We build welding cells for makers of truck frames and long steel beams, who now turn the work by crane between hand welders. We want a rail-mounted welding gantry with a six-axis arm and two turning stations, to sell as a standard cell.

1. Twelve systems a year, at a works cost of at most €220,000 each. We supply the controller cabinet, welding source and fence.
2. Work with its fixture: up to 2,000 kg, 4.8 to 5.7 m long, 1.8 m turning circle, centre of mass up to 150 mm off the turning axis. It turns at 28°/s and may grow 7 mm as it heats.
3. One station is loaded while the other is welded. The side away from the track stays free of posts.
4. The arm carries 6 kg at a flange to ISO 9409-1-40-4-M6. Its wrist reaches at least 1.3 m from its first axis. It runs on our controller, and we must be able to repair every joint with catalogue drive parts.
5. The arm travels past both stations at 500 mm/s. It also moves at least 2.2 m across the line and 1.4 m up and down, both at 150 mm/s.
6. The torch's height changes by no more than 1 mm as the arm crosses the line.
7. Welding current is 500 A and must stay out of the bearings. Wire comes on S 300 spools, with a spare on board.
8. If power or air fails the lift must hold, even with one brake defective.
9. The bay is 22 m long and 6.5 m high. Its crane lifts 2.5 t. It has 400 V three-phase and air at 6 bar.
10. Two shifts among spatter and grinding dust, 5 to 40 °C.
11. The maker is a steel fabricator with a machine shop and a foundry nearby. The bed mill covers 3 m and the slideway grinder 5 m.

# The design

**One leg, because the other side must stay open**

I start with the loads. Work of 2,000 kg, 150 mm off its axis, asks 2,000 × 9.81 × 0.15 = 2,940 N m of a turning table. The arm itself is light. What it hangs from is not: saddle, ram, arm and two drives come to about 700 kg, or 7 kN.

A portal would carry that with the least steel, but its second leg and track would stand where the work is loaded. So a column rides on one track and holds a boom over the stations. The turning axes lie 2,500 mm from the track's middle and 1,300 mm up. With the tailstock's bed 260 high, that leaves a radius of 1,040 mm for work that needs 900.

The cantilever has a price at the track. With the ram 3,350 mm out, boom and ram make about 9.5 kN × 1.71 m + 7 kN × 3.35 m = 40 kN m. The moving gantry weighs some 33 kN and its rails are 1,300 apart, so the far rail is pulled up with 40 / 1.3 − 33 / 2 = 14 kN. Plain wheels would need ballast for that. Profile rails hold in both directions, so I take six size 45 blocks and pass the pull into floor anchors.

Stress settles nothing here; sag does. The boom is a box 500 wide and 550 high in 10 mm plate, with a second moment of area of 977 × 10⁶ mm⁴. Even the whole 40 kN m would stress it by only 40 × 275 / 977 = 11 MPa, and S355 yields at 355. Beyond the column's haunch, 7 kN at 2,660 mm bends it 0.21 mm. The column is 760 by 500 in 12 mm plate. As the ram crosses 2,500 mm, its moment changes by 17.5 kN m, which tilts the column's top by 0.0001 rad and lowers the torch by 0.33 mm. If the boom is levelled with the ram at its inner end, that makes 0.54 mm of the 1 mm allowed, before the boom's own sag and twist, the carriage and the track add theirs.

The machines decide how this is split. A track module is three rack lengths, 2,997 mm, which the mill just covers. Six modules make 18 m; a seventh would not fit the bay. The boom is 4,180 long, so it must be ground. Grinding removes little, so its rail pads and shoulders are separate strips, stitched on from a straight jig with 0.5 mm left to grind. Carriage, column and boom would weigh about 2.5 t as one piece, which leaves the crane nothing for slings, so they bolt together. Plates and bars are sawn or cut by laser or plasma, welded and stress-relieved, and only then get their seats.

**Five drives from one set of parts**

Sixteen metres of travel rules out a ball screw. For the two short slides a screw would work, but it would add another family of parts. The cost aim decides: one pinion of 25 teeth, one drive plate and one size of gearbox serve travel, cross slide, lift and both tables.

The tables set the size. A motor of 6.4 N m through 80:1 and a 200-tooth ring gives 6.4 × 640 = 4,100 N m before losses. I rate it at 3,600, which puts 450 N m on a gearbox good for 650. The cross slide takes the same motor and gearbox. The lift takes a longer motor, rated at 16 kN. Both slides are stronger than they need to be, which is the price of sharing. Travel uses 17 N m through 24:1: 17 × 24 / 0.0375 m = 10.9 kN, rated at 10. At 500 mm/s its motor turns at 3,060 rpm, and it may turn at 4,500. The drive plates have 14.5 mm holes for M12 screws, so the backlash can be set.

About 400 kg hangs on the lift. Its motor has a brake, and two spring-applied brakes of 4.4 kN each grip the ram's rails. If the motor's brake fails, 8.8 kN still hold 4 kN. If a rail brake fails, the other's 4.4 kN is backed by the motor's brake, which would need only 4,000 × 0.0375 / 80 = 1.9 N m to hold the ram alone.

**An arm we can repair**

A bought robot would save design work, but it brings its own drives and controller, which the brief excludes. So I build the arm round two joint modules: a large one for the first three joints and a small one for the last three. Each has a reducer (hollow in all joints but the sixth), a frameless motor, a spring-applied brake and an absolute encoder, all from catalogues. The arm hangs upside down from the ram, so it reaches down both sides of the work.

From the first axis to the wrist's centre is 150 + 600 + √(100² + 680²) = 1,437 mm. With the arm stretched level, I estimate 13 kg at 0.3 m, 25 kg at 0.7, 7 kg at 1.3 and the 6 kg load, centred 100 mm beyond the flange, at 1.58. That is 390 N m at the shoulder, against 500 rated. The fifth joint needs 6 × 9.81 × 0.294 = 17.3 N m for the load and about 3 for the wrist itself, against 25. Each large joint passes its torque by friction: eight M10 screws at 22 kN on a 90 mm circle hold 8 × 22,000 × 0.15 × 0.045 = 1,190 N m, above the 1,000 N m peak as long as the faces are clean and dry.

At twelve arms a year a die would not pay, and milling hollow links from solid would waste most of the block. The links are sand cast in A356, each with one core, and the base in ductile iron. The core needs openings, and these become reducer seats or ways in to motors, plugs and screws, closed by spun, flat or rubber covers. The forearm is round, so it is turned from tube.

**Holding hot work**

The welding current must leave the work without crossing a bearing. A laminate disc and insulating bushes part every faceplate from its slewing ring. Behind each driven plate, two 400 A brushes take the current back.

Tailstocks slide by hand. A drive for each would cost two more axes and would fight the work as it grows. Two friction clamps on each hold instead, and should slip at about 3 kN. The bed's rails lie under the edges of its deck, out of falling spatter.

**Lines, assembly and service**

Three chains carry the lines: along the track, along the boom and beside the ram. The tightest has a bend radius of 125 mm, a little over six times the thickest cable. That is tight, so the welding cables must be of a kind rated for it in a chain. The track chain is fed from the far end, so its upper run glides on its lower one. Two wire spools sit on the column. Two harnesses hang in loops from the ram to the arm's base, and the joints' leads run on through the hollow shafts.

The track is levelled, anchored and dowelled first. Then come carriage, column and boom. The boom's twelve M20 screws are reached through plugged holes in its top. Saddle and ram follow, then the arm comes up from below, and the positioners are set last. Joint modules are built on the bench, so a worn one can be changed whole.

**Against the brief**

- **Cost:** not costed. Quotes and shop hours must be added up against the €220,000 before release. The shared drives, repeated joint modules, hand-moved tailstocks and sand castings serve it.
- **Work:** the faceplates stand 4,379 to 6,519 mm apart at one station and 4,159 to 6,299 at the other, so 4.8 to 5.7 m is met at both. Turning circle is met, and so is speed: 28°/s asks 28 × 640 / 6 = 2,987 rpm of a motor rated at 3,000. Torque is met by calculation, 2,940 of 3,600 N m. The clamps' slip under growing work is to be tested.
- **Loading:** the side away from the track has no posts; met. The stations stand in line, nearly 1.4 m apart, so one can be loaded while the other is welded, provided that the buyer's controller and fence keep the arm out of it.
- **Arm:** reach 1,437 mm and the flange are met. The 6 kg load is met on estimated link masses, to be confirmed by weighing. Reducers, motors, brakes and encoders are catalogue parts; met. Running on the buyer's controller is to be tested.
- **Travels:** met, with 16.26 m along, 2,450 mm across and 1,500 mm up and down between the limit switches, at the speeds asked: 150 mm/s through 80:1 also means 3,060 rpm.
- **Sag:** not shown, as the boom's own sag and twist, the carriage and the track are not in my 0.54 mm. Their shares must be worked out first, and the whole then measured.
- **Current and wire:** 800 A of brushes for 500 A, and two S 300 spools; met. The insulation is met when clean, but only 3 mm of air parts each driven faceplate from its earthed gear guard, so its behaviour in grinding dust is to be tested. If dust bridges the gap, the guard must be made narrower.
- **Lift brakes:** met on rated forces; a drop test must confirm it.
- **Bay:** 19.5 m long, or 21.3 m with the arm stretched past the far end, and 5.9 m high with the ram up; met. The heaviest lift in assembly is about 1 t by estimate. The supplies suit, but the three wrist motors need 200 V from a transformer in the buyer's cabinet, which is still to be agreed.
- **Dust and spatter:** the arm is closed by covers, and bearings and guide blocks are sealed, but the rails and racks of the three slides lie bare. Covers for them aren't in the model yet and must be added; endurance and running at 5 and 40 °C are to be tested.

Some weak spots stay open. The shoulder has its whole range only with the ram lowered and the elbow open; elsewhere the controller must keep the arm off boom and ram, and the buyer has yet to confirm that it can. The wrist's cable bores are only 14 mm, so changing a lead there is slow; I must ask the buyer what downtime is allowed. And the boom must be straightened well before grinding, because 0.5 mm forgives little; if the first one doesn't clean up, the strips need more stock.

design.py (build123d, millimetres) builds the pieces and their assembly, and ends with product, the parts list, where each made piece names the folder of its shop programs. Its other words: bodies: what moves as one, the first standing still; joins: how the copies of a body hold; joints: a tree, each at 0 in the pose drawn; stops: copies that meet at the end of a range; couples: gears, screws, belts and cables; cables: drawn only; order: each copy with the way it comes from, and how far; show: about six seconds of the product at work; stands: false if it is held, hung or bolted down; mounted: what a wall, door or bench holds; yearly: how many are made in a year; spec: the ratings, loads, sizes and flows of such a product; drives: what moves each axis; tools: tool points with their payload. Part 1 of 5:

FILE: design.py
"""Rail-mounted cantilever welding gantry: three rack slides, an inverted six-axis arm and two positioner stations."""
import functools
import math
from bisect import bisect
from contextlib import contextmanager
from itertools import accumulate
from types import SimpleNamespace as Sizes

from build123d import *


def grid(dx, dy, x=0, y=0):
    """The four corners of a hole pattern."""
    return [(x + i * dx / 2, y + j * dy / 2) for i in (-1, 1) for j in (-1, 1)]


def circle(pcd, n, start=None, x=0, y=0):
    """A bolt circle; unless start is given, its holes straddle the x axis."""
    turns = [math.radians((180 / n if start is None else start) + 360 * k / n) for k in range(n)]
    return [(x + pcd / 2 * math.cos(t), y + pcd / 2 * math.sin(t)) for t in turns]


def row(pitch, n, middle=0):
    return [middle + (k - (n - 1) / 2) * pitch for k in range(n)]


# ---- Fasteners
PITCH = {2: 0.4, 2.5: 0.45, 3: 0.5, 4: 0.7, 5: 0.8, 6: 1, 8: 1.25, 10: 1.5, 12: 1.75, 16: 2, 20: 2.5, 24: 3}
CLEAR = {2: 2.4, 2.5: 2.9, 3: 3.4, 4: 4.5, 5: 5.5, 6: 6.6, 8: 9, 10: 11, 12: 13.5, 16: 17.5, 20: 22, 24: 26}
HEAD = {2: 3.8, 2.5: 4.5, 3: 5.5, 4: 7, 5: 8.5, 6: 10, 8: 13, 10: 16, 12: 18, 16: 24, 20: 30}
HEX_KEY = {2: 1.5, 2.5: 2, 3: 2.5, 4: 3, 5: 4, 6: 5, 8: 6, 10: 8, 12: 10, 16: 14, 20: 17}
BUTTON = {4: (7.6, 2.2, 2.5), 6: (10.5, 3.3, 4)}  # head across, head height, key
FLAT_HEAD, SUNK = 2.24, 0.1  # a countersunk head, in thread diameters, and how deep it lies
PLAIN_WASHER = {10: (10.5, 20, 2), 12: (13, 24, 2.5)}
# Weldments are stress-relieved, and only then are their seats milled. The boom, and the ends of long weldments, are out of the mill's reach:
# these are straightened, and finished whole on the slideway grinder
GRIND, FACING = 0.5, 2  # stock on a face that is ground, and on one that is milled
EDGE_BREAK = 0.5  # on the long cut edges that a hand meets

# ---- Profile rails, sizes 45 and 35 to DIN 645-1
RAIL_45 = Sizes(w=45, h=38, waist=33, pitch=105, m=12, hole=14, bore=20, sink=17, screw=35, top=70, gap=9.5, block_w=86, block_l=171, steel_l=129, holes=grid(80, 60), block_m=10, deep=17, step=3)
RAIL_35 = Sizes(w=34, h=29, waist=25, pitch=80, m=8, hole=9, bore=14, sink=12, screw=30, top=55, gap=7.5, block_w=70, block_l=138, steel_l=106, holes=grid(72, 50), block_m=8, deep=13, step=4)
PAD_T, PAD_SEAT = 25, 23 - GRIND  # the pad of a rail or rack, and its seat beside the shoulder
TRACK_PAD, SLIDE_PAD, RACK_PAD = (-40, 90), (-21, 29), (-45, -5)  # edges, from the rail's middle or the rack's pitch line
BOOM_RAIL_PAD_W, BOOM_RACK_PAD_W, SHOULDER = 38, 20, (12, 28)  # on the boom a shoulder is a strip of its own

# ---- Rack drives
GEAR_M, PINION_TEETH, RING_TEETH, RACK_TEETH, BACKLASH = 3, 25, 200, 106, 0.15
TOOTH_PITCH, PINION_R = math.pi * GEAR_M, GEAR_M * PINION_TEETH / 2
RACK_L, RACK_W, RACK_BACK, RACK_SINK = RACK_TEETH * TOOTH_PITCH, 29, 26, 9
RACK_HOLE_Y, RACK_PIN, RACK_PIN_INSET, PRESS = -15.5, 8, 25, 0.01
RACK_HOLES = [(x, RACK_HOLE_Y) for x in row(125, 8)]
PINION_W, PINION_L, PINION_HUB, PINION_BORE, PINION_DROP = 35, 40, 64, 42, 55
SPLINES, SPLINE_W, SPLINE_D = 8, 8, 48  # spline ISO 14, 8 x 42 x 48, centred on its bore
WASHER_D, WASHER_T = 60, 6
DRIVE_PLATE, DRIVE_PLATE_T, DRIVE_HOLES, DRIVE_OPENING = (150, 260), 15, [(x, y) for x in row(55, 3) for y in (-105, 105)], 106
GEARBOX_D, GEARBOX_PILOT, GEARBOX_TOP, GEARBOX_HOLES = 142, 100, 210, circle(120, 6)
GEARBOX_NECK, GEARBOX_SHAFT = 46, 55  # the neck carries the output bearing through the mounting plate, up to the pinion
MOTOR_X = Sizes(name="Travel motor", gearbox="Travel gearbox", ratio=24, flange=180, pilot=114.3, pcd=200, m=12, shaft=35, length=320)
MOTOR_Y = Sizes(name="Servo motor", gearbox="Gearbox", ratio=80, flange=130, pilot=110, pcd=145, m=8, shaft=24, length=240)
MOTOR_Z = Sizes(**{**vars(MOTOR_Y), "name": "Lift motor", "length": 280})
MOTOR_FLANGE_T, HUB_D, HUB_SCREW, HUB_SCREW_SEAT = 15, 76, (26, 188), 10

# ---- Track
MODULE_L, MODULES, TRACK_START = 3 * RACK_L, 6, -7676
TRACK_END = TRACK_START + MODULES * MODULE_L
MODULE_Y = row(MODULE_L, MODULES, (TRACK_START + TRACK_END) / 2)
CROSS_Y = row(MODULE_L / 4, 4)
RAIL_X, BEAM_X, RACK_INSET = 650, 655, 95
FOOT, FOOT_T, FOOT_X, ANCHOR_AT, LEVELLER_AT = (260, 240), 25, 600, (-85, -85), (-85, 85)
BEAM = Sizes(w=120, h=150, wall=10, r=20)
CHANNEL = Sizes(w=100, h=55, wall=6)
CROSS_L, BEAM_TOP = 2 * BEAM_X - BEAM.w, FOOT_T + BEAM.h
TRAY_W, TRAY_H, TRAY_T, TRAY_L, TRAY_Z = 330, 70, 3, 1497, FOOT_T + CHANNEL.w
TRAY_SCREW_Y, CHAIN_ANCHOR_W = 30, 130
RAIL_STAGGER, RACK_STAGGER = MODULE_L / 2, RACK_L / 4  # rails and racks bridge the modules' joints
CAP_W, CAP_SCREWS, CAP_PIN, CAP_PIN_D = 216, [(83, -48), (83, 48)], [(83, 0)], 12  # one ear of a beam's cap; the other is tapped
END_T, END_STOP_T, END_HOLES, END_STOP_H, END_BUFFER_Z = 25 - GRIND, 40, grid(56, 80), 360, 320
BIG_BUFFER, BUFFER = Sizes(d=100, h=60, m=16, stud=18), Sizes(d=40, h=30, m=8, stud=16)
SWITCH, SWITCH_HOLES = 40, [(-12, 0), (12, 0)]
TRACK_CAM, CAM = (200, 40, 15), (50, 40, 30)  # each passes its switch at 5 to 9, and trips it half its length before the buffer
X_SWITCH = (582, 245)

# ---- Carriage
CARRIAGE_W, DECK_L, DECK_T, DECK_TOP = 1420, 1160, 30 - FACING, 440
SOLE_LEDGE, SOLE_SHOULDER, SHOULDER_GAP = 3, RAIL_X - RAIL_45.block_w / 2, 2  # only one rail's blocks lie against their shoulder
SOLE_Z, SOLE_T, SOLE_W = BEAM_TOP + PAD_SEAT + RAIL_45.top - SOLE_LEDGE, 25, 300
RIB_H, RIB_T, RIB_Y, SKIRT_T = DECK_TOP - DECK_T - SOLE_Z - SOLE_T, 25, 200, 12
X_BLOCKS = row(490, 3)
BLOCK_SCREWS = [(RAIL_X + v, y + u) for y in X_BLOCKS for u, v in RAIL_45.holes]
BUMPER, BUMPER_CAP_T, NOTCH_W = Sizes(w=120, h=180, wall=8, r=16), 6, 330
BUMPER_L = (CARRIAGE_W - NOTCH_W) / 2 - 2 * BUMPER_CAP_T
X_DRIVE = (RACK_INSET + PINION_R - RAIL_X, -445)
X_RANGE = [TRACK_START + BIG_BUFFER.h + DECK_L / 2 + BUMPER.w, TRACK_END - BIG_BUFFER.h - DECK_L / 2 - BUMPER.w]
PUMP_AT, PUMP_HOLES = (20, -440), [(-55, 0), (55, 0)]

# ---- Column
COLUMN_W, COLUMN_D, COLUMN_T, DIAPHRAGM_T = 760, 500, 12, 8
COLUMN_FOOT, FOOT_NOTCH, COLUMN_FOOT_T, COLUMN_HEAD_T = (960, 700), (100, 90), 30 - GRIND, 25 - GRIND
BOOM_Z, BOOM_H, BOOM_TIP, BOOM_T = 3390, 550, 3800, 10
COLUMN_Z, COLUMN_TOP, BOOM_TOP = DECK_TOP + COLUMN_FOOT_T, BOOM_Z - COLUMN_HEAD_T, BOOM_Z + BOOM_H
COLUMN_IN = COLUMN_D - 2 * COLUMN_T
HAUNCH_Z, HAUNCH_X = 3030, 690
FOOT_BOLTS = [(x, y) for y in (-305, 305) for x in row(174, 4)] + [(x, y) for x in (-435, 435) for y in row(174, 4)]
FOOT_DOWELS = [(-435, 0), (435, 0)]
GUSSET = [(0, 0), (90, 0), (90, 20), (12, 340), (0, 340)]
SLEEVE_AT, SLEEVE_D, SLEEVE_WALL = (-30, 3280), 127, 5
COLUMN_DIAPHRAGMS = row(600, 4, 2100)
HAND_HOLE, HAND_HOLES, HAND_COVER_T, HAND_SCREWS = (300, 340), [(50, z) for z in row(600, 4, 1800)], 3, grid(340, 340)  # in the column's back and the boom's ends
CABLE_CLAMP, CABLE_CLAMP_X = (110, 410, 30), 120
CABLE_CLAMP_HOLES = [(CABLE_CLAMP_X, y) for y in row(380, 2)]
SIDE_PORTS, PORT_D = [(-60, 960), (0, 1520)], 50
SHELF, SHELF_T, SHELF_Z = (470, 320), 10, (1170, 1385)
SIGNAL_BOX, SIGNAL_BOX_X, SIGNAL_BOX_HOLES = (380, 300, 235), -650, grid(300, 220)
BRAKE_BOARD, BRAKE_BOARD_HOLES, BOARD_T = (130, 90), grid(120, 80) + [(0, -40), (0, 40)], 1.6
STOP_BUTTON_AT, STOP_BUTTON_HOLES = (-200, 1060), [(0, -44), (0, 44)]

# ---- Spool housings
HOUSING_W, HOUSING_T, HOOD_T, HOUSING_TOPS = 500, 4, 2, (2330, 1460)
HOUSING_SIDE = [(0, 0), (200, 0), (400, -200), (400, -500), (260, -640), (0, -640)]  # out from the column, down from the top
HOUSING_D, HOUSING_H = HOUSING_SIDE[2][0], -HOUSING_SIDE[-1][1]
HOUSING_HOLES = grid(400, 480, 0, -HOUSING_H / 2)
TIE_BAR, TIE_OUT, HOOD_SCREWS = 20, 120, (-180, 180)
SPOOL_AT, SPOOL_D, SPOOL_W, SPINDLE_D, SPOOL_PIN = (200, -330), 300, 103, 50, [(44.5, 0)]  # spool S 300 to ISO 544
SPINDLE_L, AXLE_D, SPOOL_SEAT, HUB_NUT_L, CONDUIT_NIPPLE = 25, 30, 10, 18, 16
HANDLE_SPAN, HANDLE_Z, WINDOW = 460, -225, (110, 80)
VENT_D, VENTS = 50, [(x, 0) for x in row(380, 2)]
WIRE_PORT = (HOUSING_T - HOUSING_W / 2 + SPINDLE_L + SPOOL_SEAT + SPOOL_W / 2, SPOOL_AT[1] + SPOOL_D / 2 - 12)  # in line with the top of the winding

# ---- Boom
BOOM_L, BOOM_IN, SEAT_T = BOOM_TIP + COLUMN_W / 2 - 2 * BOOM_T, COLUMN_D - 2 * BOOM_T, 25 - GRIND
BOOM_ROOT = BOOM_T - COLUMN_W / 2
SEAT_SCREWS, ACCESS_D = [(x, y) for x in row(188, 6, 160) for y in (-200, 200)], 36
SEAT_DOWELS = [(-290, 0), (580, 0)]
BOOM_DIAPHRAGMS = [350, *row(650, 5, 2050)]
RISERS, PORT_LANES, Y_CHAIN_Y = row(-60, 2, CABLE_CLAMP_X), row(60, 3), 70  # where the two layers of cables come out of the boom's top
Y_RAIL_L, Y_RAIL_X, Y_RAIL_Z, Y_RACK_X, Y_STOP_Z, Y_SWITCH_Z = 3320, 2100, (3450, 3880), 2280, 3525, 3600
Y_RANGE, Y_LUG, LUG_T = [-530, 1970], [(0, -35), (130, -35), (130, 35), (70, 35), (10, 105), (0, 105)], 20

# ---- Saddle and ram; x counts from the ram's middle
RAM_X, RAM_Z, RAM_TOP = 1380, 3385, 5480
RAM = Sizes(w=300, h=300, wall=8, r=16)
SADDLE_W, SADDLE_T, SADDLE_TOP = 800, 40 - FACING, 3970
SADDLE_Y = COLUMN_D / 2 + PAD_SEAT + RAIL_35.top + SADDLE_T
Z_RAIL_Y = SADDLE_Y - FACING + RAIL_35.top
RAM_Y = Z_RAIL_Y + PAD_SEAT + RAM.h / 2
Y_BLOCK_X, Z_RAIL_X, Z_BLOCK_Z, Z_RAIL_L, Z_RAIL_MID = 330, 115, (3545, 3880), 2070, 4435
Y_DRIVE, Z_DRIVE, Z_RIB_X, Z_RIB_T = (370, 3700), (540, 3780), -265, 25
RAIL_BRAKE_L, RAIL_BRAKE_Z, Z_BUFFER_X = 120, 3715, row(44, 3)
Z_RANGE, Z_LUG, Z_LUG_X, Z_SWITCH, Y_SWITCH_X = [SADDLE_TOP + BUFFER.h - RAM_TOP, 70], (64, 60), -35, (40, 3700), -40
HUB_AT, HUB_HOLES = (-350, 3660), [(0, -45), (0, 45)]
RAM_FLANGE_D, RAM_FLANGE_T, RAM_CAP_T = 430, 30 - GRIND, 25
POST, POST_X, BRACKET_T = Sizes(w=80, h=40, wall=4, r=8), -330, 10
GUIDE_W, GUIDE_H, GUIDE_T, GUIDE_Z, GUIDE_POST_TOP, GUIDE_POST_T, GUIDE_SCREW_Z = 122, 55, 3, (4160, 5050), 4740, 20, row(240, 3, 4450)
CABLE_SHELF_Y, CABLE_SHELF_T, CABLE_SHELF_EAR = (192, 300), 4, 40  # it carries the lines from chain to chain, clear of the boom's top
CABLE_SHELF_SCREWS, CABLE_TIES, CABLE_TIE_D = [(x, SADDLE_Y - SADDLE_T / 2) for x in row(280, 3, 90)], [(x, 281) for x in row(120, 7)], 9
FEEDER, FEEDER_X, FEEDER_TOP, FEEDER_HOLES = (220, 200, 220), 365, 3440, grid(140, 160)
FEEDER_INLET = (315, 20)
OUTRIGGER_Y, OUTRIGGER_PORTS = 95, (-490, -430)
RAM_BOX, RAM_BOX_AT, RAM_BOX_HOLES, RAM_BOX_GLANDS = (150, 270, 130), (255, 5405), grid(90, 100), row(60, 2)  # it stands behind the chain's way
MAST_D, MAST_L, BOOM_MAST_L, BOOM_MAST_AT = 30, 240, 350, (-335, -140)

# ---- Energy chains: section, bend radius, fixed and moving run, sag of the moving run, link pitch, and the sheet under the fixed run
# The track chain is fed from the track's far end, so that its upper run glides on its lower run over the whole travel
X_CHAIN_Y, X_CHAIN_END, X_CHAIN_BEND = MODULE_Y[-1] + 110, -508, -4948
Y_CHAIN_X, Z_CHAIN_X, Z_CHAIN_Z = 2100, 217, 4090
X_CHAIN = Sizes(w=300, h=70, r=165, lower=X_CHAIN_Y - X_CHAIN_BEND, upper=X_CHAIN_END - X_CHAIN_BEND, drop=116, pitch=91, floor=TRAY_T)
Y_CHAIN = Sizes(w=210, h=65, r=200, lower=430, upper=1410, drop=0, pitch=67, floor=0)
Z_CHAIN = Sizes(w=110, h=65, r=125, lower=860, upper=160, drop=0, pitch=56, floor=GUIDE_T)
CHAIN_SIDE, CHAIN_LID, CHAIN_LEVEL, CHAIN_CHEEK_T, CHAIN_FOOT, LAYER = 14, 8, 150, 4, 24, 10.5

# ---- Lines in the chains: diameter and sheath
LINES = {"X motor": (18, "orange"), "Y motor": (14, "orange"), "Z motor": (14, "orange"), "arm power": (18, "black"), "earth": (7, "green"),
         "weld 1": (20, "black"), "weld 2": (20, "black"), "gas": (8, "black"), "water out": (8, "blue"), "water back": (8, "red"), "air": (6, "blue"), "wire": (20, "grey"),
         "feedback": (12, "black"), "feeder": (7, "grey"), "ram camera": (5, "black"), "boom camera": (5, "black"), "rail brakes": (6, "yellow"), "stop": (6, "yellow"), "24 V": (10, "grey")}
SUPPLIES = {"Power box": ["X motor", "earth", "Z motor", "Y motor", "arm power"], "Welding box": ["weld 2", "weld 1"], "Media manifold": ["air", "gas", "water out", "water back"],
            "Control box": ["rail brakes", "feedback", "feeder", "ram camera", "boom camera", "stop", "24 V"]}
SUPPLY_W, SUPPLY_H, SUPPLY_X, SUPPLY_PITCH, SUPPLY_PLATE, GLAND_GAP, GLAND_L = 90, 60, 330, 320, (820, 130), 22, 25
GLAND_Z = X_CHAIN.floor + X_CHAIN.h / 2 - BRACKET_T


def packed(names, gap, middle=0):
    """Lanes for lines that lie side by side."""
    edges = [0, *accumulate(LINES[name][0] + gap for name in names)]
    return {name: middle + (a + b - edges[-1]) / 2 for name, a, b in zip(names, edges, edges[1:])}


TRACK_LANES = packed([name for names in SUPPLIES.values() for name in names][::-1], 4)
BOOM_LAYERS = ((["wire", "gas", "water out"], ["water back", "feeder", "ram camera"], ["Y motor", "Z motor"]),
               (["weld 1", "weld 2"], ["arm power", "feedback", "boom camera"], ["earth", "air", "rail brakes", "24 V"]))
BOOM_LANES = {name: (layer, lane) for layer, ports in enumerate(BOOM_LAYERS) for names, middle in zip(ports, PORT_LANES) for name, lane in packed(names, 2, middle).items()}
RAM_LANES = {**packed(["earth", "ram camera", "feeder", "water back", "water out", "gas", "wire"], 2), **packed(["feedback", "arm power", "weld 2", "weld 1"], 2)}

SHOULDER_DOWN, SHOULDER_OUT, UPPER_ARM_L, ELBOW_OFFSET, FOREARM_L, FORK_L, WRIST_L = 450, 150, 600, 100, 680, 170, 194
J1_ANGLE, J2_ANGLE, J3_ANGLE, J5_ANGLE = 8, -42, 122, -80

# ---- Joint modules, main for J1 to J3 and wrist for J4 to J6
PIN_8 = Sizes(d=8, head=10, tip=6, land=1.6, shank=6, shank_l=9)  # diamond locating pins to DIN 6321, form C
PIN_6 = Sizes(d=6, head=7, tip=4, land=1, shank=4, shank_l=6)
PIN_TAPER, PIN_FLANK, PIN_PLAY, PIN_PRESS, BOND_GAP = 15, 30, 0.02, 0.02, 0.02
MAIN = Sizes(name="Main", flange=170, flange_t=16, holes=circle(152, 8), m=8, screw=30, body=134, depth=42, out=120, out_z=28, out_pcd=90, out_n=8, out_m=10, out_screw=30, wall=15, spot_face=22,
             pin=PIN_8, tube=32, tube_wall=1.5, port=44, bore=34, spigot=38, seat=62, shaft_pcd=52, shaft_m=4, shaft_screw=45, journal=40, tail=38, race=62, race_w=12,
             stator=100, stack=34, ends=6, gap=75, slots=24, housing=124, tie_pcd=112, tie_m=6, tie_screw=75, brake=96, brake_l=24, brake_pcd=84, brake_m=4, brake_screw=35,
             encoder=64, plug=(20, 16), plug_l=30, plug_r=42, plug_screw=8, lead=6, flat=18, cable=7)
WRIST = Sizes(name="Wrist", flange=84, flange_t=7, holes=circle(74, 6), m=3, screw=14, body=64, depth=28, out=50, out_z=20, out_pcd=40, out_n=4, out_m=6, out_screw=16, wall=8, spot_face=13,
              pin=PIN_6, tube=15, tube_wall=0.5, port=18, bore=16, spigot=20, seat=31, shaft_pcd=26.5, shaft_m=2, shaft_screw=22, journal=20, tail=19.5, race=32, race_w=7,
              stator=50, stack=14, ends=4, gap=38, slots=18, housing=63, tie_pcd=56.5, tie_m=2.5, tie_screw=40, brake=50, brake_l=14, brake_pcd=42, brake_m=2.5, brake_screw=20,
              encoder=34, plug=(8.4, 7), plug_l=15, plug_r=26, plug_screw=6, lead=4, flat=9, cable=4.5)
TOOL_PILOT, TOOL_PILOT_L = 25, 6  # H7 recess of the tool flange ISO 9409-1-40-4-M6
for size in (MAIN, WRIST):  # levels along the axis, from the reducer's seat
    size.stack_z = -size.depth - 2 - size.ends
    size.shield_z = size.stack_z - size.stack - size.ends - 2
    size.brake_z = size.shield_z - size.race_w - 2
    size.back_z = size.brake_z - size.brake_l
    size.input_z = -size.depth - 2.5
    size.out_holes, size.pin_hole = circle(size.out_pcd, size.out_n), [(size.out_pcd / 2, 0)]
    size.pin_seat = round(size.pin.shank - PIN_PRESS, 2)
    size.ties, size.shaft_holes, size.brake_holes = circle(size.tie_pcd, 4), circle(size.shaft_pcd, 4), circle(size.brake_pcd, 3, 60)
    size.lead_hole = circle(size.brake_pcd, 1, 140)
    size.encoder_holes = circle(size.encoder + 8, 1, 10) + circle(size.encoder + 8, 1, 220)
    size.plug_hole, size.encoder_plug = circle(size.brake_pcd, 1, 114), circle(2 * size.plug_r - 6, 1, 45)[0]
PILOT_L, RECESS, LEAD_IN, FIT, RING_W = 1.5, 3, 0.8, 0.04, 4
END_ROOM = 1  # between a rotor shaft's shoulder and its rear bearing: the reducer's input alone sets the shaft endwise
ENCODER_GAP, ENCODER_H, ENCODER_PLUG, ENCODER_CABLE, PLUG_FOOT_T = 1, 10, (8, 4, 5), 3.5, 2

# ---- Arm castings. Rows: x, y from, y to, z from, z to, fullness, parting
STOCK, PRINT_L = 3, 35
BASE_W, BASE_T, BASE_H, BASE_BOLTS, BASE_PINS = 300, 25, 190, grid(250, 250), [(-138, 0), (138, 0)]
BASE_PAD_W, BASE_PAD_Y, BASE_PAD_Z, BASE_PORT_Z, BASE_BOX_HOLES = 112, 124, (32, 132), 80, grid(76, 70)
BASE_HOODS, BASE_HOOD_L = (45, 105), 52
TURRET_H, SEAT_Z, CAP_Z, TURRET_FOOT = SHOULDER_DOWN - BASE_H - MAIN.out_z, 80, -92, 12
TURRET_ROWS = [(-4, -96, 96, -91, 91, 2.1, 0), (30, -98, 102, -91, 91, 2.2, 0), (95, -96, 165, -90, 84, 2.8, 0), (160, -58, 236, -89, 76, 3.8, 0),
               (215, 8, 265, -88, 76, 4.7, 0), (350, 20, 268, -88, 76, 5, 0)]
UPPER_ARM_ROWS = [(-98, -98, 98, -28, 28, 4, 0), (15, -97, 97, -28, 28, 4, 0), (130, -76, 76, -27, 30, 3.6, 0), (320, -60, 60, -26, 31, 3.2, 0),
                  (490, -70, 70, -27, 30, 3.6, 0), (585, -87, 87, -28, 28, 4, 0), (688, -88, 88, -28, 28, 4, 0)]
UPPER_ARM_HALF, ARM_OPENING, ARM_COVER_D, COVER_T, ARM_COVER_HOLES = 33, 114, 142, 2, circle(128, 4)
ELBOW_ROWS = [(-102, -44, 198, -88, 76, 5, 0), (10, -52, 196, -88, 76, 4.8, 0), (75, -66, 168, -86, 75, 4, 0), (140, -68, 104, -75, 71, 2.7, 0),
              (190, -68, 71, -68, 68, 2.1, 0), (214, -68, 68, -68, 68, 2, 0)]
ELBOW_NOSE, FOREARM_PILOT, FOREARM_FLANGE_T, FOREARM_HOLES, FOREARM_BORE, HOSE_BOSS = 210, 80, 14, circle(116, 6), 60, (100, -74)
FORK_ROWS = [(8, 2, 40, -22, 22, 3, 0), (26, 6, 66, -33, 33, 4, 0), (46, 18, 81, -39, 39, 5, 0), (80, 38, 81, -39, 39, 5, 0), (115, 45, 81, -40, 40, 5, 0),
             (160, 45, 81, -46, 46, 5, 0), (217, 45, 81, -47, 47, 5, 0)]
FORK_D, FORK_CUP, FORK_CUP_L, FORK_EAR, FORK_FACE, FORK_PORT_X, FORK_WAY, FORK_ROOM = 92, 56, 66, 51, 77, 48, 22, 54
SERVICE_BORE, SERVICE_DEPTH = 62, 9
PLUG_PORT, PLUG_PORT_DEPTH, COUPLER = 40, 7, (20, 16, 28)  # over the plugs of J4 and J6
FORK_COVER_HOLES = [(x, y) for x in (72, 132) for y in (-18, 18)]
WRIST_D, WRIST_ROOM, WRIST_CAP_Y, FORK_RELIEF = 100, 80, -50, 124
MAIN_CAP = Sizes(d=126, h=41, wall=2, flange=156, holes=circle(143, 4), m=4, screw=10, edge=12, root=4)
WRIST_CAP = Sizes(d=82, h=32, wall=1.5, flange=99, holes=circle(91, 4), m=3, screw=8, edge=6, root=3)
TORCH_MOUNT_L, TORCH_BODY_L, TORCH_NECK, TORCH_BEND_R, TORCH_BEND, TORCH_NOZZLE, STICK_OUT = 95, 70, 25, 90, 22, 75, 15

# ---- Positioners; y counts from the front plate's face
TABLE_X, TABLE_Z, TABLE_D, TABLE_T, TABLE_BORE = 2500, 1300, 950, 40 - 2 * GRIND, 44
HEADSTOCK_Y, BED_Y, TAILSTOCK_AT = (-305, 8925), (-6270, 3180), (-900, 180)
STOCK_W, STOCK_D, STOCK_TOP, STOCK_FRONT_T, STOCK_T, STOCK_FLANGE_T = 760, 560, 1535, 40 - FACING, 12, 25
FACED_FLANGE_T = STOCK_FLANGE_T - FACING
PEDESTAL_W, PEDESTAL_TOP, PEDESTAL_RIBS, STOCK_LIP = 700, 595, row(125, 4), 60
HEADSTOCK_Z = PEDESTAL_TOP + 2 * FACED_FLANGE_T
STOCK_BOLT_X, PEDESTAL_BOLT_Z = [x for x in row(125, 5) if x], 150
STOCK_BOLTS, PEDESTAL_BOLTS = [(x, y) for x in STOCK_BOLT_X for y in (-32, STOCK_D + 32)], [(x, PEDESTAL_BOLT_Z) for x in STOCK_BOLT_X]
PEDESTAL_Z, PEDESTAL_FEET = FOOT_T + STOCK_FLANGE_T, grid(740, 440, 0, STOCK_D / 2)
RING_H, RING_RACE, RING_INNER_HOLES, RING_OUTER_HOLES = 76, 470, circle(400, 8), circle(530, 8)
TABLE_DRIVE_Z = TABLE_Z - GEAR_M * RING_TEETH / 2 - PINION_R
RING_D, RING_SINK, INSULATOR_T, BUSH_D, BUSH_HEAD = 584, 36, 3, 19, (30, 6)  # disc and bushes keep the welding current out of the bearings
GUARD_R, GUARD_T, GUARD_W, GUARD_Z = 355, 3, RING_H, TABLE_Z - 40
BRUSHES, BRUSH_HOLES = [(-328, 1010), (328, 1010)], [(-30, 0), (30, 0)]
HATCH, HATCH_Z, HATCH_T = (560, 700), 1150, 3
HATCH_SCREWS = [(x, z) for x in (-305, 305) for z in row(320, 3, HATCH_Z)]
BOX, BOX_HOLES, BOX_AT, TAIL_BOX_AT = (150, 100, 80), [(-90, 0), (90, 0)], (200, 740), (0, 400)
RATING_PLATE, RATING_PLATE_AT = (100, 70, 1), (320, 715)
BED_W, BED_L, BED_TOP, BED_DECK_T, BED_WAY, BED_WAY_X = 960, 2980, 260, 10, (90, 25), 430
BED_BEAM, BED_BEAM_X, BED_FOOT_X = Sizes(w=100, h=200, wall=8, r=16), 375, 445
# A tailstock straddles its bed, on rails that lie under the deck's edges
BED_SIDE, BED_RAIL_L, BED_RAIL_Z = BED_BEAM_X + BED_BEAM.w / 2, 2940, 170
BED_STOP, BED_STOP_Y, BED_STOP_Z = (115, 60), 1440, 95
CHEEK, CHEEK_X, CHEEK_TOP, CHEEK_SCREWS, BED_BLOCKS = (STOCK_D + 2 * STOCK_LIP, 200, 25), BED_SIDE + PAD_SEAT + RAIL_35.top, BED_TOP + 5, row(130, 4), row(520, 2)
TAILSTOCK_Z, TAILSTOCK_FOOT_W, TAILSTOCK_FLARE_Z = CHEEK_TOP + FACED_FLANGE_T, 1100, 515
TAILSTOCK_BOLTS = [(x, STOCK_D / 2 + y) for x in row(2 * CHEEK_X + CHEEK[2], 2) for y in CHEEK_SCREWS]
TAILSTOCK_REACH = BED_STOP_Y - BUFFER.h - CHEEK[0] / 2
LEVERS, LEVER_STUD = [(x, STOCK_D / 2) for x in row(900, 2)], 40
BEACON_AT = (190, 340)
ROOF_HOLES = [BEACON_AT, (-BEACON_AT[0], BEACON_AT[1])]


# ======== Features that many pieces share; each works in the part being built

def block(x0, x1, y0, y1, z0, z1, mode=Mode.ADD):
    with Locations(((x0 + x1) / 2, (y0 + y1) / 2, (z0 + z1) / 2)):
        Box(x1 - x0, y1 - y0, z1 - z0, mode=mode)


def plate(outline, t, z=0, r=0, on=Plane.XY, mode=Mode.ADD):
    with BuildSketch(on.offset(z)) as shape:
        with BuildLine():
            Polyline(*outline, close=True)
        make_face()
        if r:
            fillet(shape.vertices(), r)
    extrude(shape.sketch, amount=t, dir=on.z_dir, mode=mode)


def slab(w, h, t, x=0, y=0, **more):
    plate([(x - w / 2, y - h / 2), (x + w / 2, y - h / 2), (x + w / 2, y + h / 2), (x - w / 2, y + h / 2)], t, **more)


def window(w, h, t, x=0, y=0, r=25):
    slab(w, h, t, x, y, r=r, mode=Mode.SUBTRACT)


def rounds(d, spots, z0, z1, on=Plane.XY, mode=Mode.ADD):
    with Locations(*[on.location * Pos(x, y, (z0 + z1) / 2) for x, y in spots]):
        Cylinder(d / 2, abs(z1 - z0), mode=mode)


def holes(d, spots, z0, z1, on=Plane.XY):
    rounds(d, spots, z0, z1, on, Mode.SUBTRACT)


def blind_taps(m, spots, mouth, end, on=Plane.XY):
    """Threads from mouth to end, with the tap drill three pitches deeper."""
    holes(m, spots, mouth, end, on)
    holes(tap_drill(m), spots, end, end + math.copysign(3 * PITCH[m], end - mouth), on)


def countersinks(m, spots, t):
    """For screws ISO 10642, whose heads lie just under the face at t."""
    with Locations(*[(x, y, t) for x, y in spots]):
        CounterSinkHole(CLEAR[m] / 2, FLAT_HEAD * m / 2 + SUNK, t, 90)


def break_rim(p, *sides):
    """Breaks a plate's outline on the faces that look these ways."""
    chamfer([edge for way in sides for edge in p.faces().sort_by(Axis((0, 0, 0), way))[-1].outer_wire().edges()], EDGE_BREAK)


def tap_drill(m):
    return round(m - PITCH[m] + 0.001, 2 if m < 3 else 1)


def spun(profile, on=Plane.XY):
    """A solid of revolution about the plane's normal. Points: radius, height, and the radius of an arc that leads there."""
    with BuildPart() as solid:
        with BuildSketch(Plane(on.origin, on.x_dir, -on.y_dir)):
            with BuildLine():
                for a, b in zip(profile, profile[1:] + profile[:1]):
                    RadiusArc(a[:2], b[:2], b[2]) if len(b) > 2 else Line(a[:2], b)
            make_face()
        revolve(axis=Axis(on.origin, on.z_dir))
    return solid.part


def ring(inner, outer, z0, z1, mode=Mode.ADD):
    add(spun([(inner / 2, z0), (outer / 2, z0), (outer / 2, z1), (inner / 2, z1)]), mode=mode)


def hollow_section(s, length):
    slab(s.w, s.h, length, r=s.r)
    window(s.w - 2 * s.wall, s.h - 2 * s.wall, length, r=s.r - s.wall)


def folded(line, t, r, width):
    """A bent strip: line is its inner face in XZ, turning left at each bend; it is centred on Y."""
    ways = [(Vector(b) - Vector(a)).normalized() for a, b in zip(line, line[1:])]
    outs = [Vector(w.Y, -w.X) for w in ways]
    outer = [Vector(p) + (a + b) * (t / (1 + a.dot(b))) for p, a, b in zip(line, outs[:1] + outs, outs + outs[-1:])]
    with BuildSketch(Plane.XZ) as strip:
        with BuildLine():
            FilletPolyline(*line, radius=r)
            FilletPolyline(*outer, radius=r + t)
            Line(line[0], outer[0])
            Line(line[-1], outer[-1])
        make_face()
    extrude(strip.sketch, amount=width / 2, both=True)


def spur_teeth(teeth, z0, z1, turn=0):
    """Involute teeth of 20 degrees; the first is centred on +X, turned by turn."""
    pitch_r = GEAR_M * teeth / 2
    base, tip, root = pitch_r * math.cos(math.radians(20)), pitch_r + GEAR_M, pitch_r - 1.25 * GEAR_M
    involute = lambda r: math.tan(math.acos(base / r)) - math.acos(base / r)
    half = lambda r: (TOOTH_PITCH / 2 - BACKLASH) / (2 * pitch_r) + involute(pitch_r) - involute(max(r, base))
    foot = max(base, root)

    def spot(k, r, side):
        angle = math.radians(turn + 360 * k / teeth) + side * half(r)
        return r * math.cos(angle), r * math.sin(angle)

    with BuildSketch(Plane.XY.offset(z0)) as wheel:
        with BuildLine():
            edges = []
            for k in range(teeth):
                for side in (-1, 1):
                    edges.append(Edge.make_three_point_arc(spot(k, foot, side), spot(k, pitch_r, side), spot(k, tip, side)))
                    if foot > root:
                        edges.append(Edge.make_line(spot(k, root, side), spot(k, foot, side)))
                edges += [Edge.make_three_point_arc(spot(k, tip, -1), spot(k, tip, 0), spot(k, tip, 1)), Edge.make_line(spot(k, root, 1), spot(k + 1, root, -1))]
            add(edges)
        make_face()
    extrude(wheel.sketch, amount=z1 - z0, dir=(0, 0, 1))


def moved(spots, x=0, y=0):
    return [(u + x, v + y) for u, v in spots]


def mirrored(spots):
    return [(-x, y) for x, y in spots]


CENTRE = [(0, 0)]
X, Y, Z = Vector(1, 0, 0), Vector(0, 1, 0), Vector(0, 0, 1)


# ======== Lofted bodies for the arm's castings

def outline_at(x, y0, y1, z0, z1, n, mid, slope, side):
    """The outline across X at x: y0 to y1 wide at height mid, z0 to z1 high. n: 2 an ellipse, 3 full, 6 nearly square; (above, below) if they differ. Both halves lean in from mid by slope, the draft."""
    y, half, edges = (y0 + y1) / 2, (y1 - y0) / 2, []
    for high, power in zip((z1 - mid, z0 - mid), n if isinstance(n, tuple) else (n, n)):
        if abs(high) < 1e-6:
            edges.append(Edge.make_line((x, y1, mid), (x, y0, mid)))
            continue
        lean = min(slope * abs(high), 0.6 * half)
        turns = [k * math.pi / 400 for k in range(401)]
        rise = [abs(math.sin(t)) ** (2 / power) if 0 < k < 400 else 0 for k, t in enumerate(turns)]
        fine = [Vector(x, y + (half - lean * r) * math.copysign(abs(math.cos(t)) ** (2 / power), math.cos(t)), mid + high * r) for t, r in zip(turns, rise)]
        run = [0, *accumulate((b - a).length for a, b in zip(fine, fine[1:]))]
        spots = [(bisect(run, s := run[-1] * k / 12) - 1, s) for k in range(1, 12)]
        points = [fine[0], *(fine[i] + (fine[i + 1] - fine[i]) * ((s - run[i]) / (run[i + 1] - run[i])) for i, s in spots), fine[-1]]
        ways = [Vector(0, -lean, way * high).normalized() * (run[-1] / 12) for way in (1, -1)]
        edges.append(Edge.make_spline(points, ways, parameters=list(range(13)), scale=False))
    return Wire([edges[side < 0], Edge.make_line((x, y0, mid), (x, y1, mid))] if side else edges)


def rounded(s, depth, how):
    """Rows that close the end s over depth: a "dome", a barrel about "y" or "z" (which narrows at its tip, for draft), or "flat" with an edge of that radius."""
    x, y0, y1, z0, z1, n, mid = s
    y, out = (y0 + y1) / 2, []
    for f in (0.12, 0.2, 0.3, 0.4, 0.5, 0.6, 0.7, 0.8, 0.87, 0.93, 0.97, 0.99, 1):
        fy, fz = {"dome": (f, f), "y": (1, f), "z": (f, 1 - (1 - f) ** 4 * 1.3), "flat": (1, 1)}[how]
        edge = abs(depth) * (1 - f) * (how == "flat")
        out.append((x + depth * (1 - math.sqrt(1 - f * f)), y + (y0 - y) * fy + edge, y + (y1 - y) * fy - edge, mid + (z0 - mid) * fz + edge, mid + (z1 - mid) * fz - edge, n, mid))
    return out


def even(rows):
    """Rows at even steps, on curves that pass through the given ones and never overshoot them: a loft through uneven sections bulges."""
    flat = [(*r[:5], *(r[5] if isinstance(r[5], tuple) else (r[5], r[5])), r[6]) for r in rows]
    steps = [math.hypot(b[0] - a[0], max(abs(v - u) for u, v in zip(a[1:5], b[1:5]))) for a, b in zip(flat, flat[1:])]
    rates = [[(v - u) / h for u, v in zip(a, b)] for a, b, h in zip(flat, flat[1:], steps)]
    slopes = [rates[0], *([2 * p * q / (p + q) if p * q > 0 else 0 for p, q in zip(a, b)] for a, b in zip(rates, rates[1:])), rates[-1]]
    out, count = [], min(max(round(sum(steps) / 15), 20), 40)
    for i in range(count):
        s, k = i * sum(steps) / (count - 1), 0
        while k < len(steps) - 1 and s > steps[k]:
            s, k = s - steps[k], k + 1
        t, h = s / steps[k], steps[k]
        r = [(1 + 2 * t) * (1 - t) ** 2 * a + t * (1 - t) ** 2 * h * p + t * t * (3 - 2 * t) * b + t * t * (t - 1) * h * q for a, b, p, q in zip(flat[k], flat[k + 1], slopes[k], slopes[k + 1])]
        out.append((*r[:5], (r[5], r[6]), r[7]))
    return out


def laid(rows, wall, start, end, past):
    rows = [(*r[:5], r[5] if len(r) > 5 else 2.5, r[6] if len(r) > 6 else (r[3] + r[4]) / 2) for r in rows]
    if wall:
        slope = lambda k, i: (rows[min(k + 1, len(rows) - 1)][i] - rows[max(k - 1, 0)][i]) / (rows[min(k + 1, len(rows) - 1)][0] - rows[max(k - 1, 0)][0])
        rows = [(r[0], *(r[i] + wall * math.hypot(1, slope(k, i)) * (1 if i % 2 else -1) for i in range(1, 5)), *r[5:]) for k, r in enumerate(rows)]
    for way, how in ((1, start), (-1, end)):
        first, rest = (rows[0], rows[1:]) if way > 0 else (rows[-1], rows[-2::-1])
        first = (first[0] + way * (wall if how else -past * bool(wall)), *first[1:])
        rows = ((rounded(first, way * max(how[0] - wall, 1), how[1]) if how else [first]) + rest)[::way]
    return even(rows)


def lofted(rows, wall=0.0, start=None, end=None, side=0, past=1.0, draft=1.5, at=Plane.XY):
    """A smooth solid along X through rows (x, y0, y1, z0, z1, n, mid); n and mid may be left off; mid = z0 (a flat bottom) is for solid bodies with square or dome ends only.
    start, end: (depth, "dome", "y", "z" or "flat") closes that end inside the first or last x, round or with an edge radius, and the next row lies further in than depth; None cuts it square and leaves it open.
    With wall: the room inside, which runs past an open end. side: 1 or -1 gives only what lies above or below mid; a room then reaches 1 past it, so that a half shell is the one less the other. at: where X, Y and Z lie."""
    rows = [(*r[:6], r[6] - side * bool(wall)) for r in laid(rows, wall, start, end, past)]
    near = [(rows[max(k - 1, 0)], rows[min(k + 1, len(rows) - 1)]) for k in range(len(rows))]
    steep = [min(math.hypot(1, max(abs(b[1] - a[1]), abs(b[2] - a[2])) / (b[0] - a[0])), 4) for a, b in near]
    return Solid.make_loft([at * outline_at(*r, math.tan(math.radians(draft)) * s, side) for r, s in zip(rows, steep)])


# ======== Guides and rack drives

def rail_holes(s, length, step=1):
    return [(x, 0) for x in row(s.pitch, int((length - 50) // (s.pitch * s.step)) * s.step + 1)[::step]]


def rail_section(s, length, play=0.0, mode=Mode.ADD):
    w, n = s.w / 2 + play, s.waist / 2 + play
    side = [(w, 0), (w, s.h * 0.45 + play), (n, s.h * 0.58 + play), (n, s.h * 0.68 - play), (w, s.h * 0.8 - play), (w, s.h + play)]
    plate(side + mirrored(side)[::-1], length, -length / 2, on=Plane.YZ, mode=mode)


def rail(s, length):
    with BuildPart() as p:
        rail_section(s, length)
        holes(s.bore, rail_holes(s, length), s.h - 1, s.h)
        holes(s.bore, rail_holes(s, length, s.step), s.h - s.sink, s.h)
        holes(s.hole, rail_holes(s, length, s.step), 0, s.h)
    return p.part


def guide_block(s):
    with BuildPart() as p:
        slab(s.steel_l, s.block_w, s.top - s.gap, z=s.gap)
        slab(s.block_l, s.block_w - 3, s.top - s.gap - 3, z=s.gap)  # end caps with seals and scrapers
        rail_section(s, s.block_l, 0.1, Mode.SUBTRACT)
        holes(s.block_m, s.holes, s.top - s.deep, s.top)
    return p.part


def make_rail_brake():
    s = RAIL_35
    with BuildPart() as p:
        slab(RAIL_BRAKE_L, s.block_w, s.top - s.gap, z=s.gap, r=4)
        rail_section(s, RAIL_BRAKE_L, 0.1, Mode.SUBTRACT)
        holes(s.block_m, s.holes, s.top - s.deep, s.top)
    return p.part


def pad(s, length, edges, spots=None):
    with BuildPart() as p:
        block(-length / 2, length / 2, *edges, 0, PAD_T)
        block(-length / 2, length / 2, edges[0], s.w / 2, PAD_SEAT, PAD_T, Mode.SUBTRACT)
        holes(s.m, spots or rail_holes(s, length), 0, PAD_T)
    return p.part


def staggered(spots, shift):
    """The holes that a track module gets from rails or racks which lie shifted along it."""
    return [(math.remainder(x + shift, MODULE_L), y) for x, y in spots]


def rack_row_holes(n, y=0):
    return [spot for x in row(RACK_L, n) for spot in moved(RACK_HOLES, x, y)]


def rack_pins(n):
    return [(x, RACK_HOLE_Y) for x in row(n * RACK_L - 2 * RACK_PIN_INSET, 2)]


def rack_seat(length, y, taps, pins):
    """A seat with a shoulder behind the rack whose pitch line lies at y."""
    block(-length / 2, length / 2, y - RACK_BACK, y, PAD_SEAT, PAD_T, Mode.SUBTRACT)
    holes(8, taps, 0, PAD_T)
    holes(RACK_PIN - PRESS, pins, 0, PAD_T)


def make_track_rail():
    return rail(RAIL_45, MODULE_L)


def make_track_end_rail():
    with BuildPart() as p:
        add(make_track_rail())
        split(bisect_by=Plane.YZ)
    return p.part


def make_bed_rail():
    return rail(RAIL_35, BED_RAIL_L)


def make_boom_rail():
    return rail(RAIL_35, Y_RAIL_L)


def make_ram_rail():
    return rail(RAIL_35, Z_RAIL_L)


def make_track_pad():
    return pad(RAIL_45, MODULE_L, TRACK_PAD, staggered(rail_holes(RAIL_45, MODULE_L), RAIL_STAGGER))


def make_track_rack_pad():
    pins = [spot for x in row(RACK_L, 3) for spot in moved(rack_pins(1), x, RACK_INSET)]
    with BuildPart() as p:
        add(make_track_pad())
        rack_seat(MODULE_L, RACK_INSET, staggered(rack_row_holes(3, RACK_INSET), -RACK_STAGGER), staggered(pins, -RACK_STAGGER))
    return p.part


def shoulder_strip(length, edge):
    """edge: where the rail or rack lies against it."""
    out = math.copysign(1, edge)
    with BuildPart() as p:
        slab(length, *SHOULDER, y=edge + out * (SHOULDER[0] / 2 - GRIND))
        slab(length, 2 * abs(edge), SHOULDER[1], z=PAD_SEAT, mode=Mode.SUBTRACT)
    return p.part


def make_boom_rail_pad():
    with BuildPart() as p:
        slab(Y_RAIL_L, BOOM_RAIL_PAD_W, PAD_SEAT, y=(RAIL_35.w - BOOM_RAIL_PAD_W) / 2 - GRIND)
        holes(RAIL_35.m, rail_holes(RAIL_35, Y_RAIL_L), 0, PAD_SEAT)
    return p.part


def make_rail_shoulder():
    return shoulder_strip(Y_RAIL_L, RAIL_35.w / 2)


def make_rack_shoulder():
    return shoulder_strip(3 * RACK_L, -RACK_BACK)


def make_bed_rail_pad():
    return pad(RAIL_35, BED_RAIL_L, SLIDE_PAD)


def make_ram_rail_pad():
    return pad(RAIL_35, Z_RAIL_L, SLIDE_PAD)


def make_boom_rack_pad():
    with BuildPart() as p:
        slab(3 * RACK_L, BOOM_RACK_PAD_W, PAD_SEAT, y=BOOM_RACK_PAD_W / 2 + GRIND - RACK_BACK)
        holes(8, rack_row_holes(3), 0, PAD_SEAT)
        holes(RACK_PIN - PRESS, rack_pins(3), 0, PAD_SEAT)
    return p.part


def make_ram_rack_pad():
    with BuildPart() as p:
        block(-RACK_L, RACK_L, *RACK_PAD, 0, PAD_T)
        rack_seat(2 * RACK_L, 0, rack_row_holes(2), rack_pins(2))
    return p.part


def rack(n):
    """n lengths in one, with teeth toward +Y and the pitch line on X; both ends lie in the middle of a gap."""
    half = lambda y: TOOTH_PITCH / 4 - BACKLASH / 2 - y * math.tan(math.radians(20))
    tip, root, end = GEAR_M, -1.25 * GEAR_M, n * RACK_L / 2
    teeth = [(x + side * half(y), y) for x in row(TOOTH_PITCH, n * RACK_TEETH) for side, y in ((-1, root), (-1, tip), (1, tip), (1, root))]
    with BuildPart() as p:
        plate([(-end, -RACK_BACK), (-end, root), *teeth, (end, root), (end, -RACK_BACK)], RACK_W)
        holes(CLEAR[8], rack_row_holes(n), 0, RACK_W)
        holes(15, rack_row_holes(n), RACK_W - RACK_SINK, RACK_W)
        holes(RACK_PIN, rack_pins(n), 0, RACK_W)
    return p.part


def make_track_rack():
    return rack(1)


def make_boom_rack():
    return rack(3)


def make_ram_rack():
    return rack(2)


def pinion_profile():
    bore, tip = (PINION_BORE + 0.02) / 2, PINION_R + GEAR_M
    return [(bore + 1, 0), (tip, 0), (tip, PINION_W), (PINION_HUB / 2, PINION_W), (PINION_HUB / 2, PINION_L), (bore + 1, PINION_L), (bore, PINION_L - 1), (bore, 1)]


def spline_outline(width, top):
    root = PINION_BORE / 2 - 2
    tooth = [Vector(root, -width / 2), Vector(top, -width / 2), Vector(top, width / 2), Vector(root, width / 2)]
    return [tuple(corner.rotate(Axis.Z, 360 * k / SPLINES))[:2] for k in range(SPLINES) for corner in tooth]


SPLINE_HUB, SPLINE_SHAFT = spline_outline(SPLINE_W, SPLINE_D / 2), spline_outline(SPLINE_W - 0.02, SPLINE_D / 2 - 0.5)


def make_pinion():
    with BuildPart() as p:
        spur_teeth(PINION_TEETH, 0, PINION_W)
        rounds(PINION_HUB, CENTRE, PINION_W, PINION_L)
        add(spun([(0, 0), (0, PINION_L), *pinion_profile()[5:], pinion_profile()[0]]), mode=Mode.SUBTRACT)
        plate(SPLINE_HUB, PINION_L, mode=Mode.SUBTRACT)
    return p.part


def make_end_washer():
    with BuildPart() as p:
        ring(CLEAR[12], WASHER_D, 0, WASHER_T)
    return p.part


def make_drive_plate():
    with BuildPart() as p:
        slab(*DRIVE_PLATE, DRIVE_PLATE_T, r=12)
        seat_bore(GEARBOX_PILOT + FIT, DRIVE_PLATE_T, Plane.XY.offset(DRIVE_PLATE_T))
        holes(14.5, DRIVE_HOLES, 0, DRIVE_PLATE_T)  # wide, to set the backlash
        holes(CLEAR[8], GEARBOX_HOLES, 0, DRIVE_PLATE_T)
        holes(15, GEARBOX_HOLES, 0, 8.5)
    return p.part


def gearbox_housing(m):
    with BuildPart() as p:
        r, pilot = GEARBOX_D / 2, GEARBOX_PILOT / 2
        neck = [(0, -GEARBOX_NECK), (pilot - 1, -GEARBOX_NECK), (pilot - 1, 1), (pilot, 3), (pilot, DRIVE_PLATE_T)]
        add(spun([*neck, (r, DRIVE_PLATE_T), (r, 140), (r - 8, 148), (r - 8, GEARBOX_TOP), (0, GEARBOX_TOP)]))
        slab(m.flange, m.flange, 25, z=GEARBOX_TOP - 25, r=12)
        for d, z0, z1 in ((GEARBOX_SHAFT + 0.1, -GEARBOX_NECK, 60), (102, 59.5, 100.5), (24.1, 100, 150), (HUB_D + 4, 149.5, GEARBOX_TOP), (m.pilot + FIT, GEARBOX_TOP - 5, GEARBOX_TOP)):
            holes(d, CENTRE, z0, z1)
        holes(8, GEARBOX_HOLES, DRIVE_PLATE_T, DRIVE_PLATE_T + 16)
        holes(m.m, circle(m.pcd, 4), GEARBOX_TOP - 25, GEARBOX_TOP)
        holes(15, [HUB_SCREW], 0, m.flange, Plane.XZ)  # for the hub's screw
    return p.part


def make_gearbox_output():
    end = 1 - PINION_DROP - PINION_L
    with BuildPart() as p:
        add(spun([(0, end), (PINION_BORE / 2 - 1, end), (PINION_BORE / 2, end + 1), (PINION_BORE / 2, -PINION_DROP), (GEARBOX_SHAFT / 2, -PINION_DROP),
                  (GEARBOX_SHAFT / 2, 60), (50, 60), (50, 100), (0, 100)]))
        plate(SPLINE_SHAFT, PINION_L - 3, end + 2)
        holes(12, CENTRE, end, end + 28)
    return p.part

def gearbox_input(m):
    with BuildPart() as p:
        add(spun([(0, 100.5), (12, 100.5), (12, 150), (HUB_D / 2, 150), (HUB_D / 2, 200), (0, 200)]))
        holes(m.shaft + 0.02, CENTRE, GEARBOX_TOP - 52, 200)
        block(0, HUB_D, -1, 1, GEARBOX_TOP - 52, 200, Mode.SUBTRACT)  # slit
        holes(8, [HUB_SCREW], -HUB_D, 0, Plane.XZ)
        holes(CLEAR[8], [HUB_SCREW], 0, HUB_D, Plane.XZ)
        holes(14, [HUB_SCREW], HUB_SCREW_SEAT, HUB_D, Plane.XZ)
    return p.part


def motor_case(m):
    h, c = m.flange / 2, m.flange / 5
    with BuildPart() as p:
        slab(m.flange, m.flange, MOTOR_FLANGE_T, r=12)
        rounds(m.pilot, CENTRE, -4, 0)
        plate([(h, -c), (h, c), (c, h), (-c, h), (-h, c), (-h, -c), (-c, -h), (c, -h)], m.length - 35)
        rounds(m.flange - 30, CENTRE, 0, m.length)  # encoder cap
        block(-30, 30, h, h + 28, m.length - 90, m.length - 50)  # motor and brake sockets
        holes(m.shaft + 0.1, CENTRE, -4, m.length - 20)
        holes(h + 2, CENTRE, 29.5, m.length - 99.5)
        holes(CLEAR[m.m], circle(m.pcd, 4), 0, MOTOR_FLANGE_T)
    return p.part


def motor_rotor(m):
    with BuildPart() as p:
        rounds(m.shaft, CENTRE, -50, m.length - 22)
        rounds(m.flange / 2, CENTRE, 30, m.length - 100)
    return p.part


def buffer(s):
    with BuildPart() as p:
        rounds(s.d, CENTRE, 0, s.h)
        fillet(p.edges().sort_by(Axis.Z)[-1], s.d / 10)
        rounds(s.m, CENTRE, -s.stud, 0)
    return p.part


def make_limit_cam():
    with BuildPart() as p:
        slab(*CAM)
    return p.part


def make_track_cam():
    with BuildPart() as p:
        slab(*TRACK_CAM)
    return p.part


def make_limit_switch():
    with BuildPart() as p:
        slab(SWITCH, SWITCH, SWITCH, r=3)
        holes(CLEAR[5], SWITCH_HOLES, 0, SWITCH)
        holes(10, SWITCH_HOLES, 20, SWITCH)
    return p.part


# ======== Energy chains. The first link is riveted between two brackets, which are screwed down.

def chain_pins(s):
    """The middles of the link pins in XZ, from the fixed end round the bend."""
    low, mid, end = s.h / 2, s.h / 2 + s.r, s.lower - s.upper
    n1, n2, n3 = (round(length / s.pitch) for length in (s.lower, math.pi * s.r, s.upper))
    sag = lambda x: s.drop and s.drop * min(1, (s.lower - x) / (s.upper - CHAIN_LEVEL))
    return ([(s.lower * k / n1, low) for k in range(n1)]
            + [(s.lower + s.r * math.sin(math.pi * k / n2), mid - s.r * math.cos(math.pi * k / n2)) for k in range(n2)]
            + [(x, mid + s.r - sag(x)) for x in (end + s.upper * k / n3 for k in range(n3, -1, -1))])


def chain_holes(s):
    return grid(24, s.w - CHAIN_SIDE, s.lower - s.upper + s.pitch / 2)


def chain(s):
    pins = [Vector(p) for p in chain_pins(s)]
    outs = [Vector(max(p.X - s.lower, 0), p.Y - s.h / 2 - s.r).normalized() for p in pins]

    def edge(offset, notch=0):
        points = [pins[0] + outs[0] * offset]
        for p, out in zip(pins[1:-1], outs[1:-1]):
            along = Vector(-out.Y, out.X) * abs(notch)
            points += [p + out * offset - along, p + out * (offset - notch), p + out * offset + along] if notch else [p + out * offset]
        return points + [pins[-1] + outs[-1] * offset]

    with BuildPart() as p:
        plate(edge(s.h / 2, 5) + edge(-s.h / 2, -5)[::-1], s.w, -s.w / 2, on=Plane.XZ)
        plate(edge(s.h / 2 - CHAIN_LID) + edge(CHAIN_LID - s.h / 2)[::-1], s.w - 2 * CHAIN_SIDE, CHAIN_SIDE - s.w / 2, on=Plane.XZ, mode=Mode.SUBTRACT)
        top = s.h + 2 * s.r - s.drop
        holes(6, chain_holes(s), top - 16, top)
    return p.part


def bracket_holes(s, x=0):
    """The four screws of a chain's fixed end, which begins at x."""
    return grid(s.pitch - 24, s.w + CHAIN_FOOT + CHAIN_CHEEK_T, x + s.pitch / 2)


def chain_bracket(s):
    y, t = s.w / 2, CHAIN_CHEEK_T
    with BuildPart() as p:
        plate([(y, 0), (y + CHAIN_FOOT, 0), (y + CHAIN_FOOT, t), (y + t, t), (y + t, s.h - CHAIN_LID), (y, s.h - CHAIN_LID)], s.pitch, -s.pitch / 2, on=Plane.YZ)
        rounds(12, [(0, s.floor + z) for z in row(20, 2, s.h / 2)], -y - t - 2, -y, Plane.XZ)  # rivets
        holes(CLEAR[6], bracket_holes(s, -s.pitch / 2), 0, t)
    return p.part


def make_chain_anchor():
    with BuildPart() as p:
        slab(CHAIN_ANCHOR_W, CROSS_L, BRACKET_T, X_CHAIN.pitch / 2)
        holes(6, bracket_holes(X_CHAIN), 0, BRACKET_T)
        break_rim(p, Z, -Z)
    return p.part


# ======== Track

def make_levelling_plate():
    with BuildPart() as p:
        slab(*FOOT, FOOT_T, r=10)
        holes(CLEAR[20], [ANCHOR_AT], 0, FOOT_T)
        holes(24, [LEVELLER_AT], 0, FOOT_T)
    return p.part


def make_floor_anchor():
    """A resin stud with washer and nut"""
    with BuildPart() as p:
        rounds(20, CENTRE, 0, FOOT_T + 30)
        rounds(37, CENTRE, FOOT_T, FOOT_T + 3)
        plate(circle(34.6, 6), 16, FOOT_T + 3)
    return p.part


def make_track_beam():
    with BuildPart() as p:
        hollow_section(BEAM, MODULE_L - 2 * END_T)
    return p.part


def channel(length):
    w, h, t = CHANNEL.w / 2, CHANNEL.h, CHANNEL.wall
    with BuildPart() as p:
        plate([(-w, 0), (w, 0), (w, h), (w - t, h), (w - t, t), (t - w, t), (t - w, h), (-w, h)], length, -length / 2)
        holes(4, [(TRAY_SCREW_Y, 0)], 0, CHANNEL.w, Plane.YZ)
    return p.part


def make_cross_channel():
    return channel(CROSS_L)


def make_tray_stand():
    return channel(FOOT[0] - 20)


TRAY_LINE = [(TRAY_T - TRAY_W / 2, TRAY_H), (TRAY_T - TRAY_W / 2, TRAY_T), (TRAY_W / 2 - TRAY_T, TRAY_T), (TRAY_W / 2 - TRAY_T, TRAY_H)]
TRAY_SCREWS, BEND_R = [(0, y - TRAY_SCREW_Y) for y in CROSS_Y[1:3]], 3


def make_tray():
    with BuildPart() as p:
        folded(TRAY_LINE, TRAY_T, BEND_R, TRAY_L)
        countersinks(4, TRAY_SCREWS, TRAY_T)
        chamfer(p.edges().filter_by(Axis.Y).group_by(Axis.Z)[-1], EDGE_BREAK)
    return p.part


def make_beam_cap():
    with BuildPart() as p:
        slab(CAP_W, BEAM.h, END_T, r=10)
        holes(16, END_HOLES + mirrored(CAP_SCREWS), 0, END_T)
        holes(CLEAR[16], CAP_SCREWS, 0, END_T)
        holes(CAP_PIN_D, CAP_PIN + mirrored(CAP_PIN), 0, END_T)
    return p.part


def make_end_stop():
    with BuildPart() as p:
        slab(BEAM.w, END_STOP_H, END_STOP_T, y=(END_STOP_H - BEAM.h) / 2, r=BEAM.r)
        holes(CLEAR[16], END_HOLES, 0, END_STOP_T)
        holes(BIG_BUFFER.m, [(0, END_BUFFER_Z - FOOT_T - BEAM.h / 2)], 0, END_STOP_T)
    return p.part


SUPPLY_HOLES = [(x, 0) for x in row(SUPPLY_PITCH - 70, 2)]


def make_supply_plate():
    with BuildPart() as p:
        slab(*SUPPLY_PLATE, BRACKET_T, r=8)
        holes(6, [spot for x in row(SUPPLY_PITCH, 2) for spot in moved(SUPPLY_HOLES, x)], 0, BRACKET_T)
        break_rim(p, Z, -Z)
    return p.part


def supply_box(name):
    """Each line has a gland or coupling of its own."""
    glands = packed(SUPPLIES[name], GLAND_GAP)
    with BuildPart() as p:
        slab(SUPPLY_PITCH - 50, SUPPLY_W - 20, 4, r=6)
        slab(2 * max(map(abs, glands.values())) + 44, SUPPLY_W, SUPPLY_H, r=8)
        for line, x in glands.items():
            plate(circle(LINES[line][0] + 16, 6, 30, x, GLAND_Z), GLAND_L, -SUPPLY_W / 2 - GLAND_L, on=Plane.XZ)
        holes(CLEAR[6], SUPPLY_HOLES, 0, 4)
    return p.part


def make_connector_box():
    with BuildPart() as p:
        slab(200, BOX[1] - 20, 4, r=6)
        slab(*BOX, r=8)
        slab(BOX[0] + 4, BOX[1] + 4, 10, z=BOX[2] - 10, r=10)
        holes(CLEAR[6], BOX_HOLES, 0, 4)
    return p.part
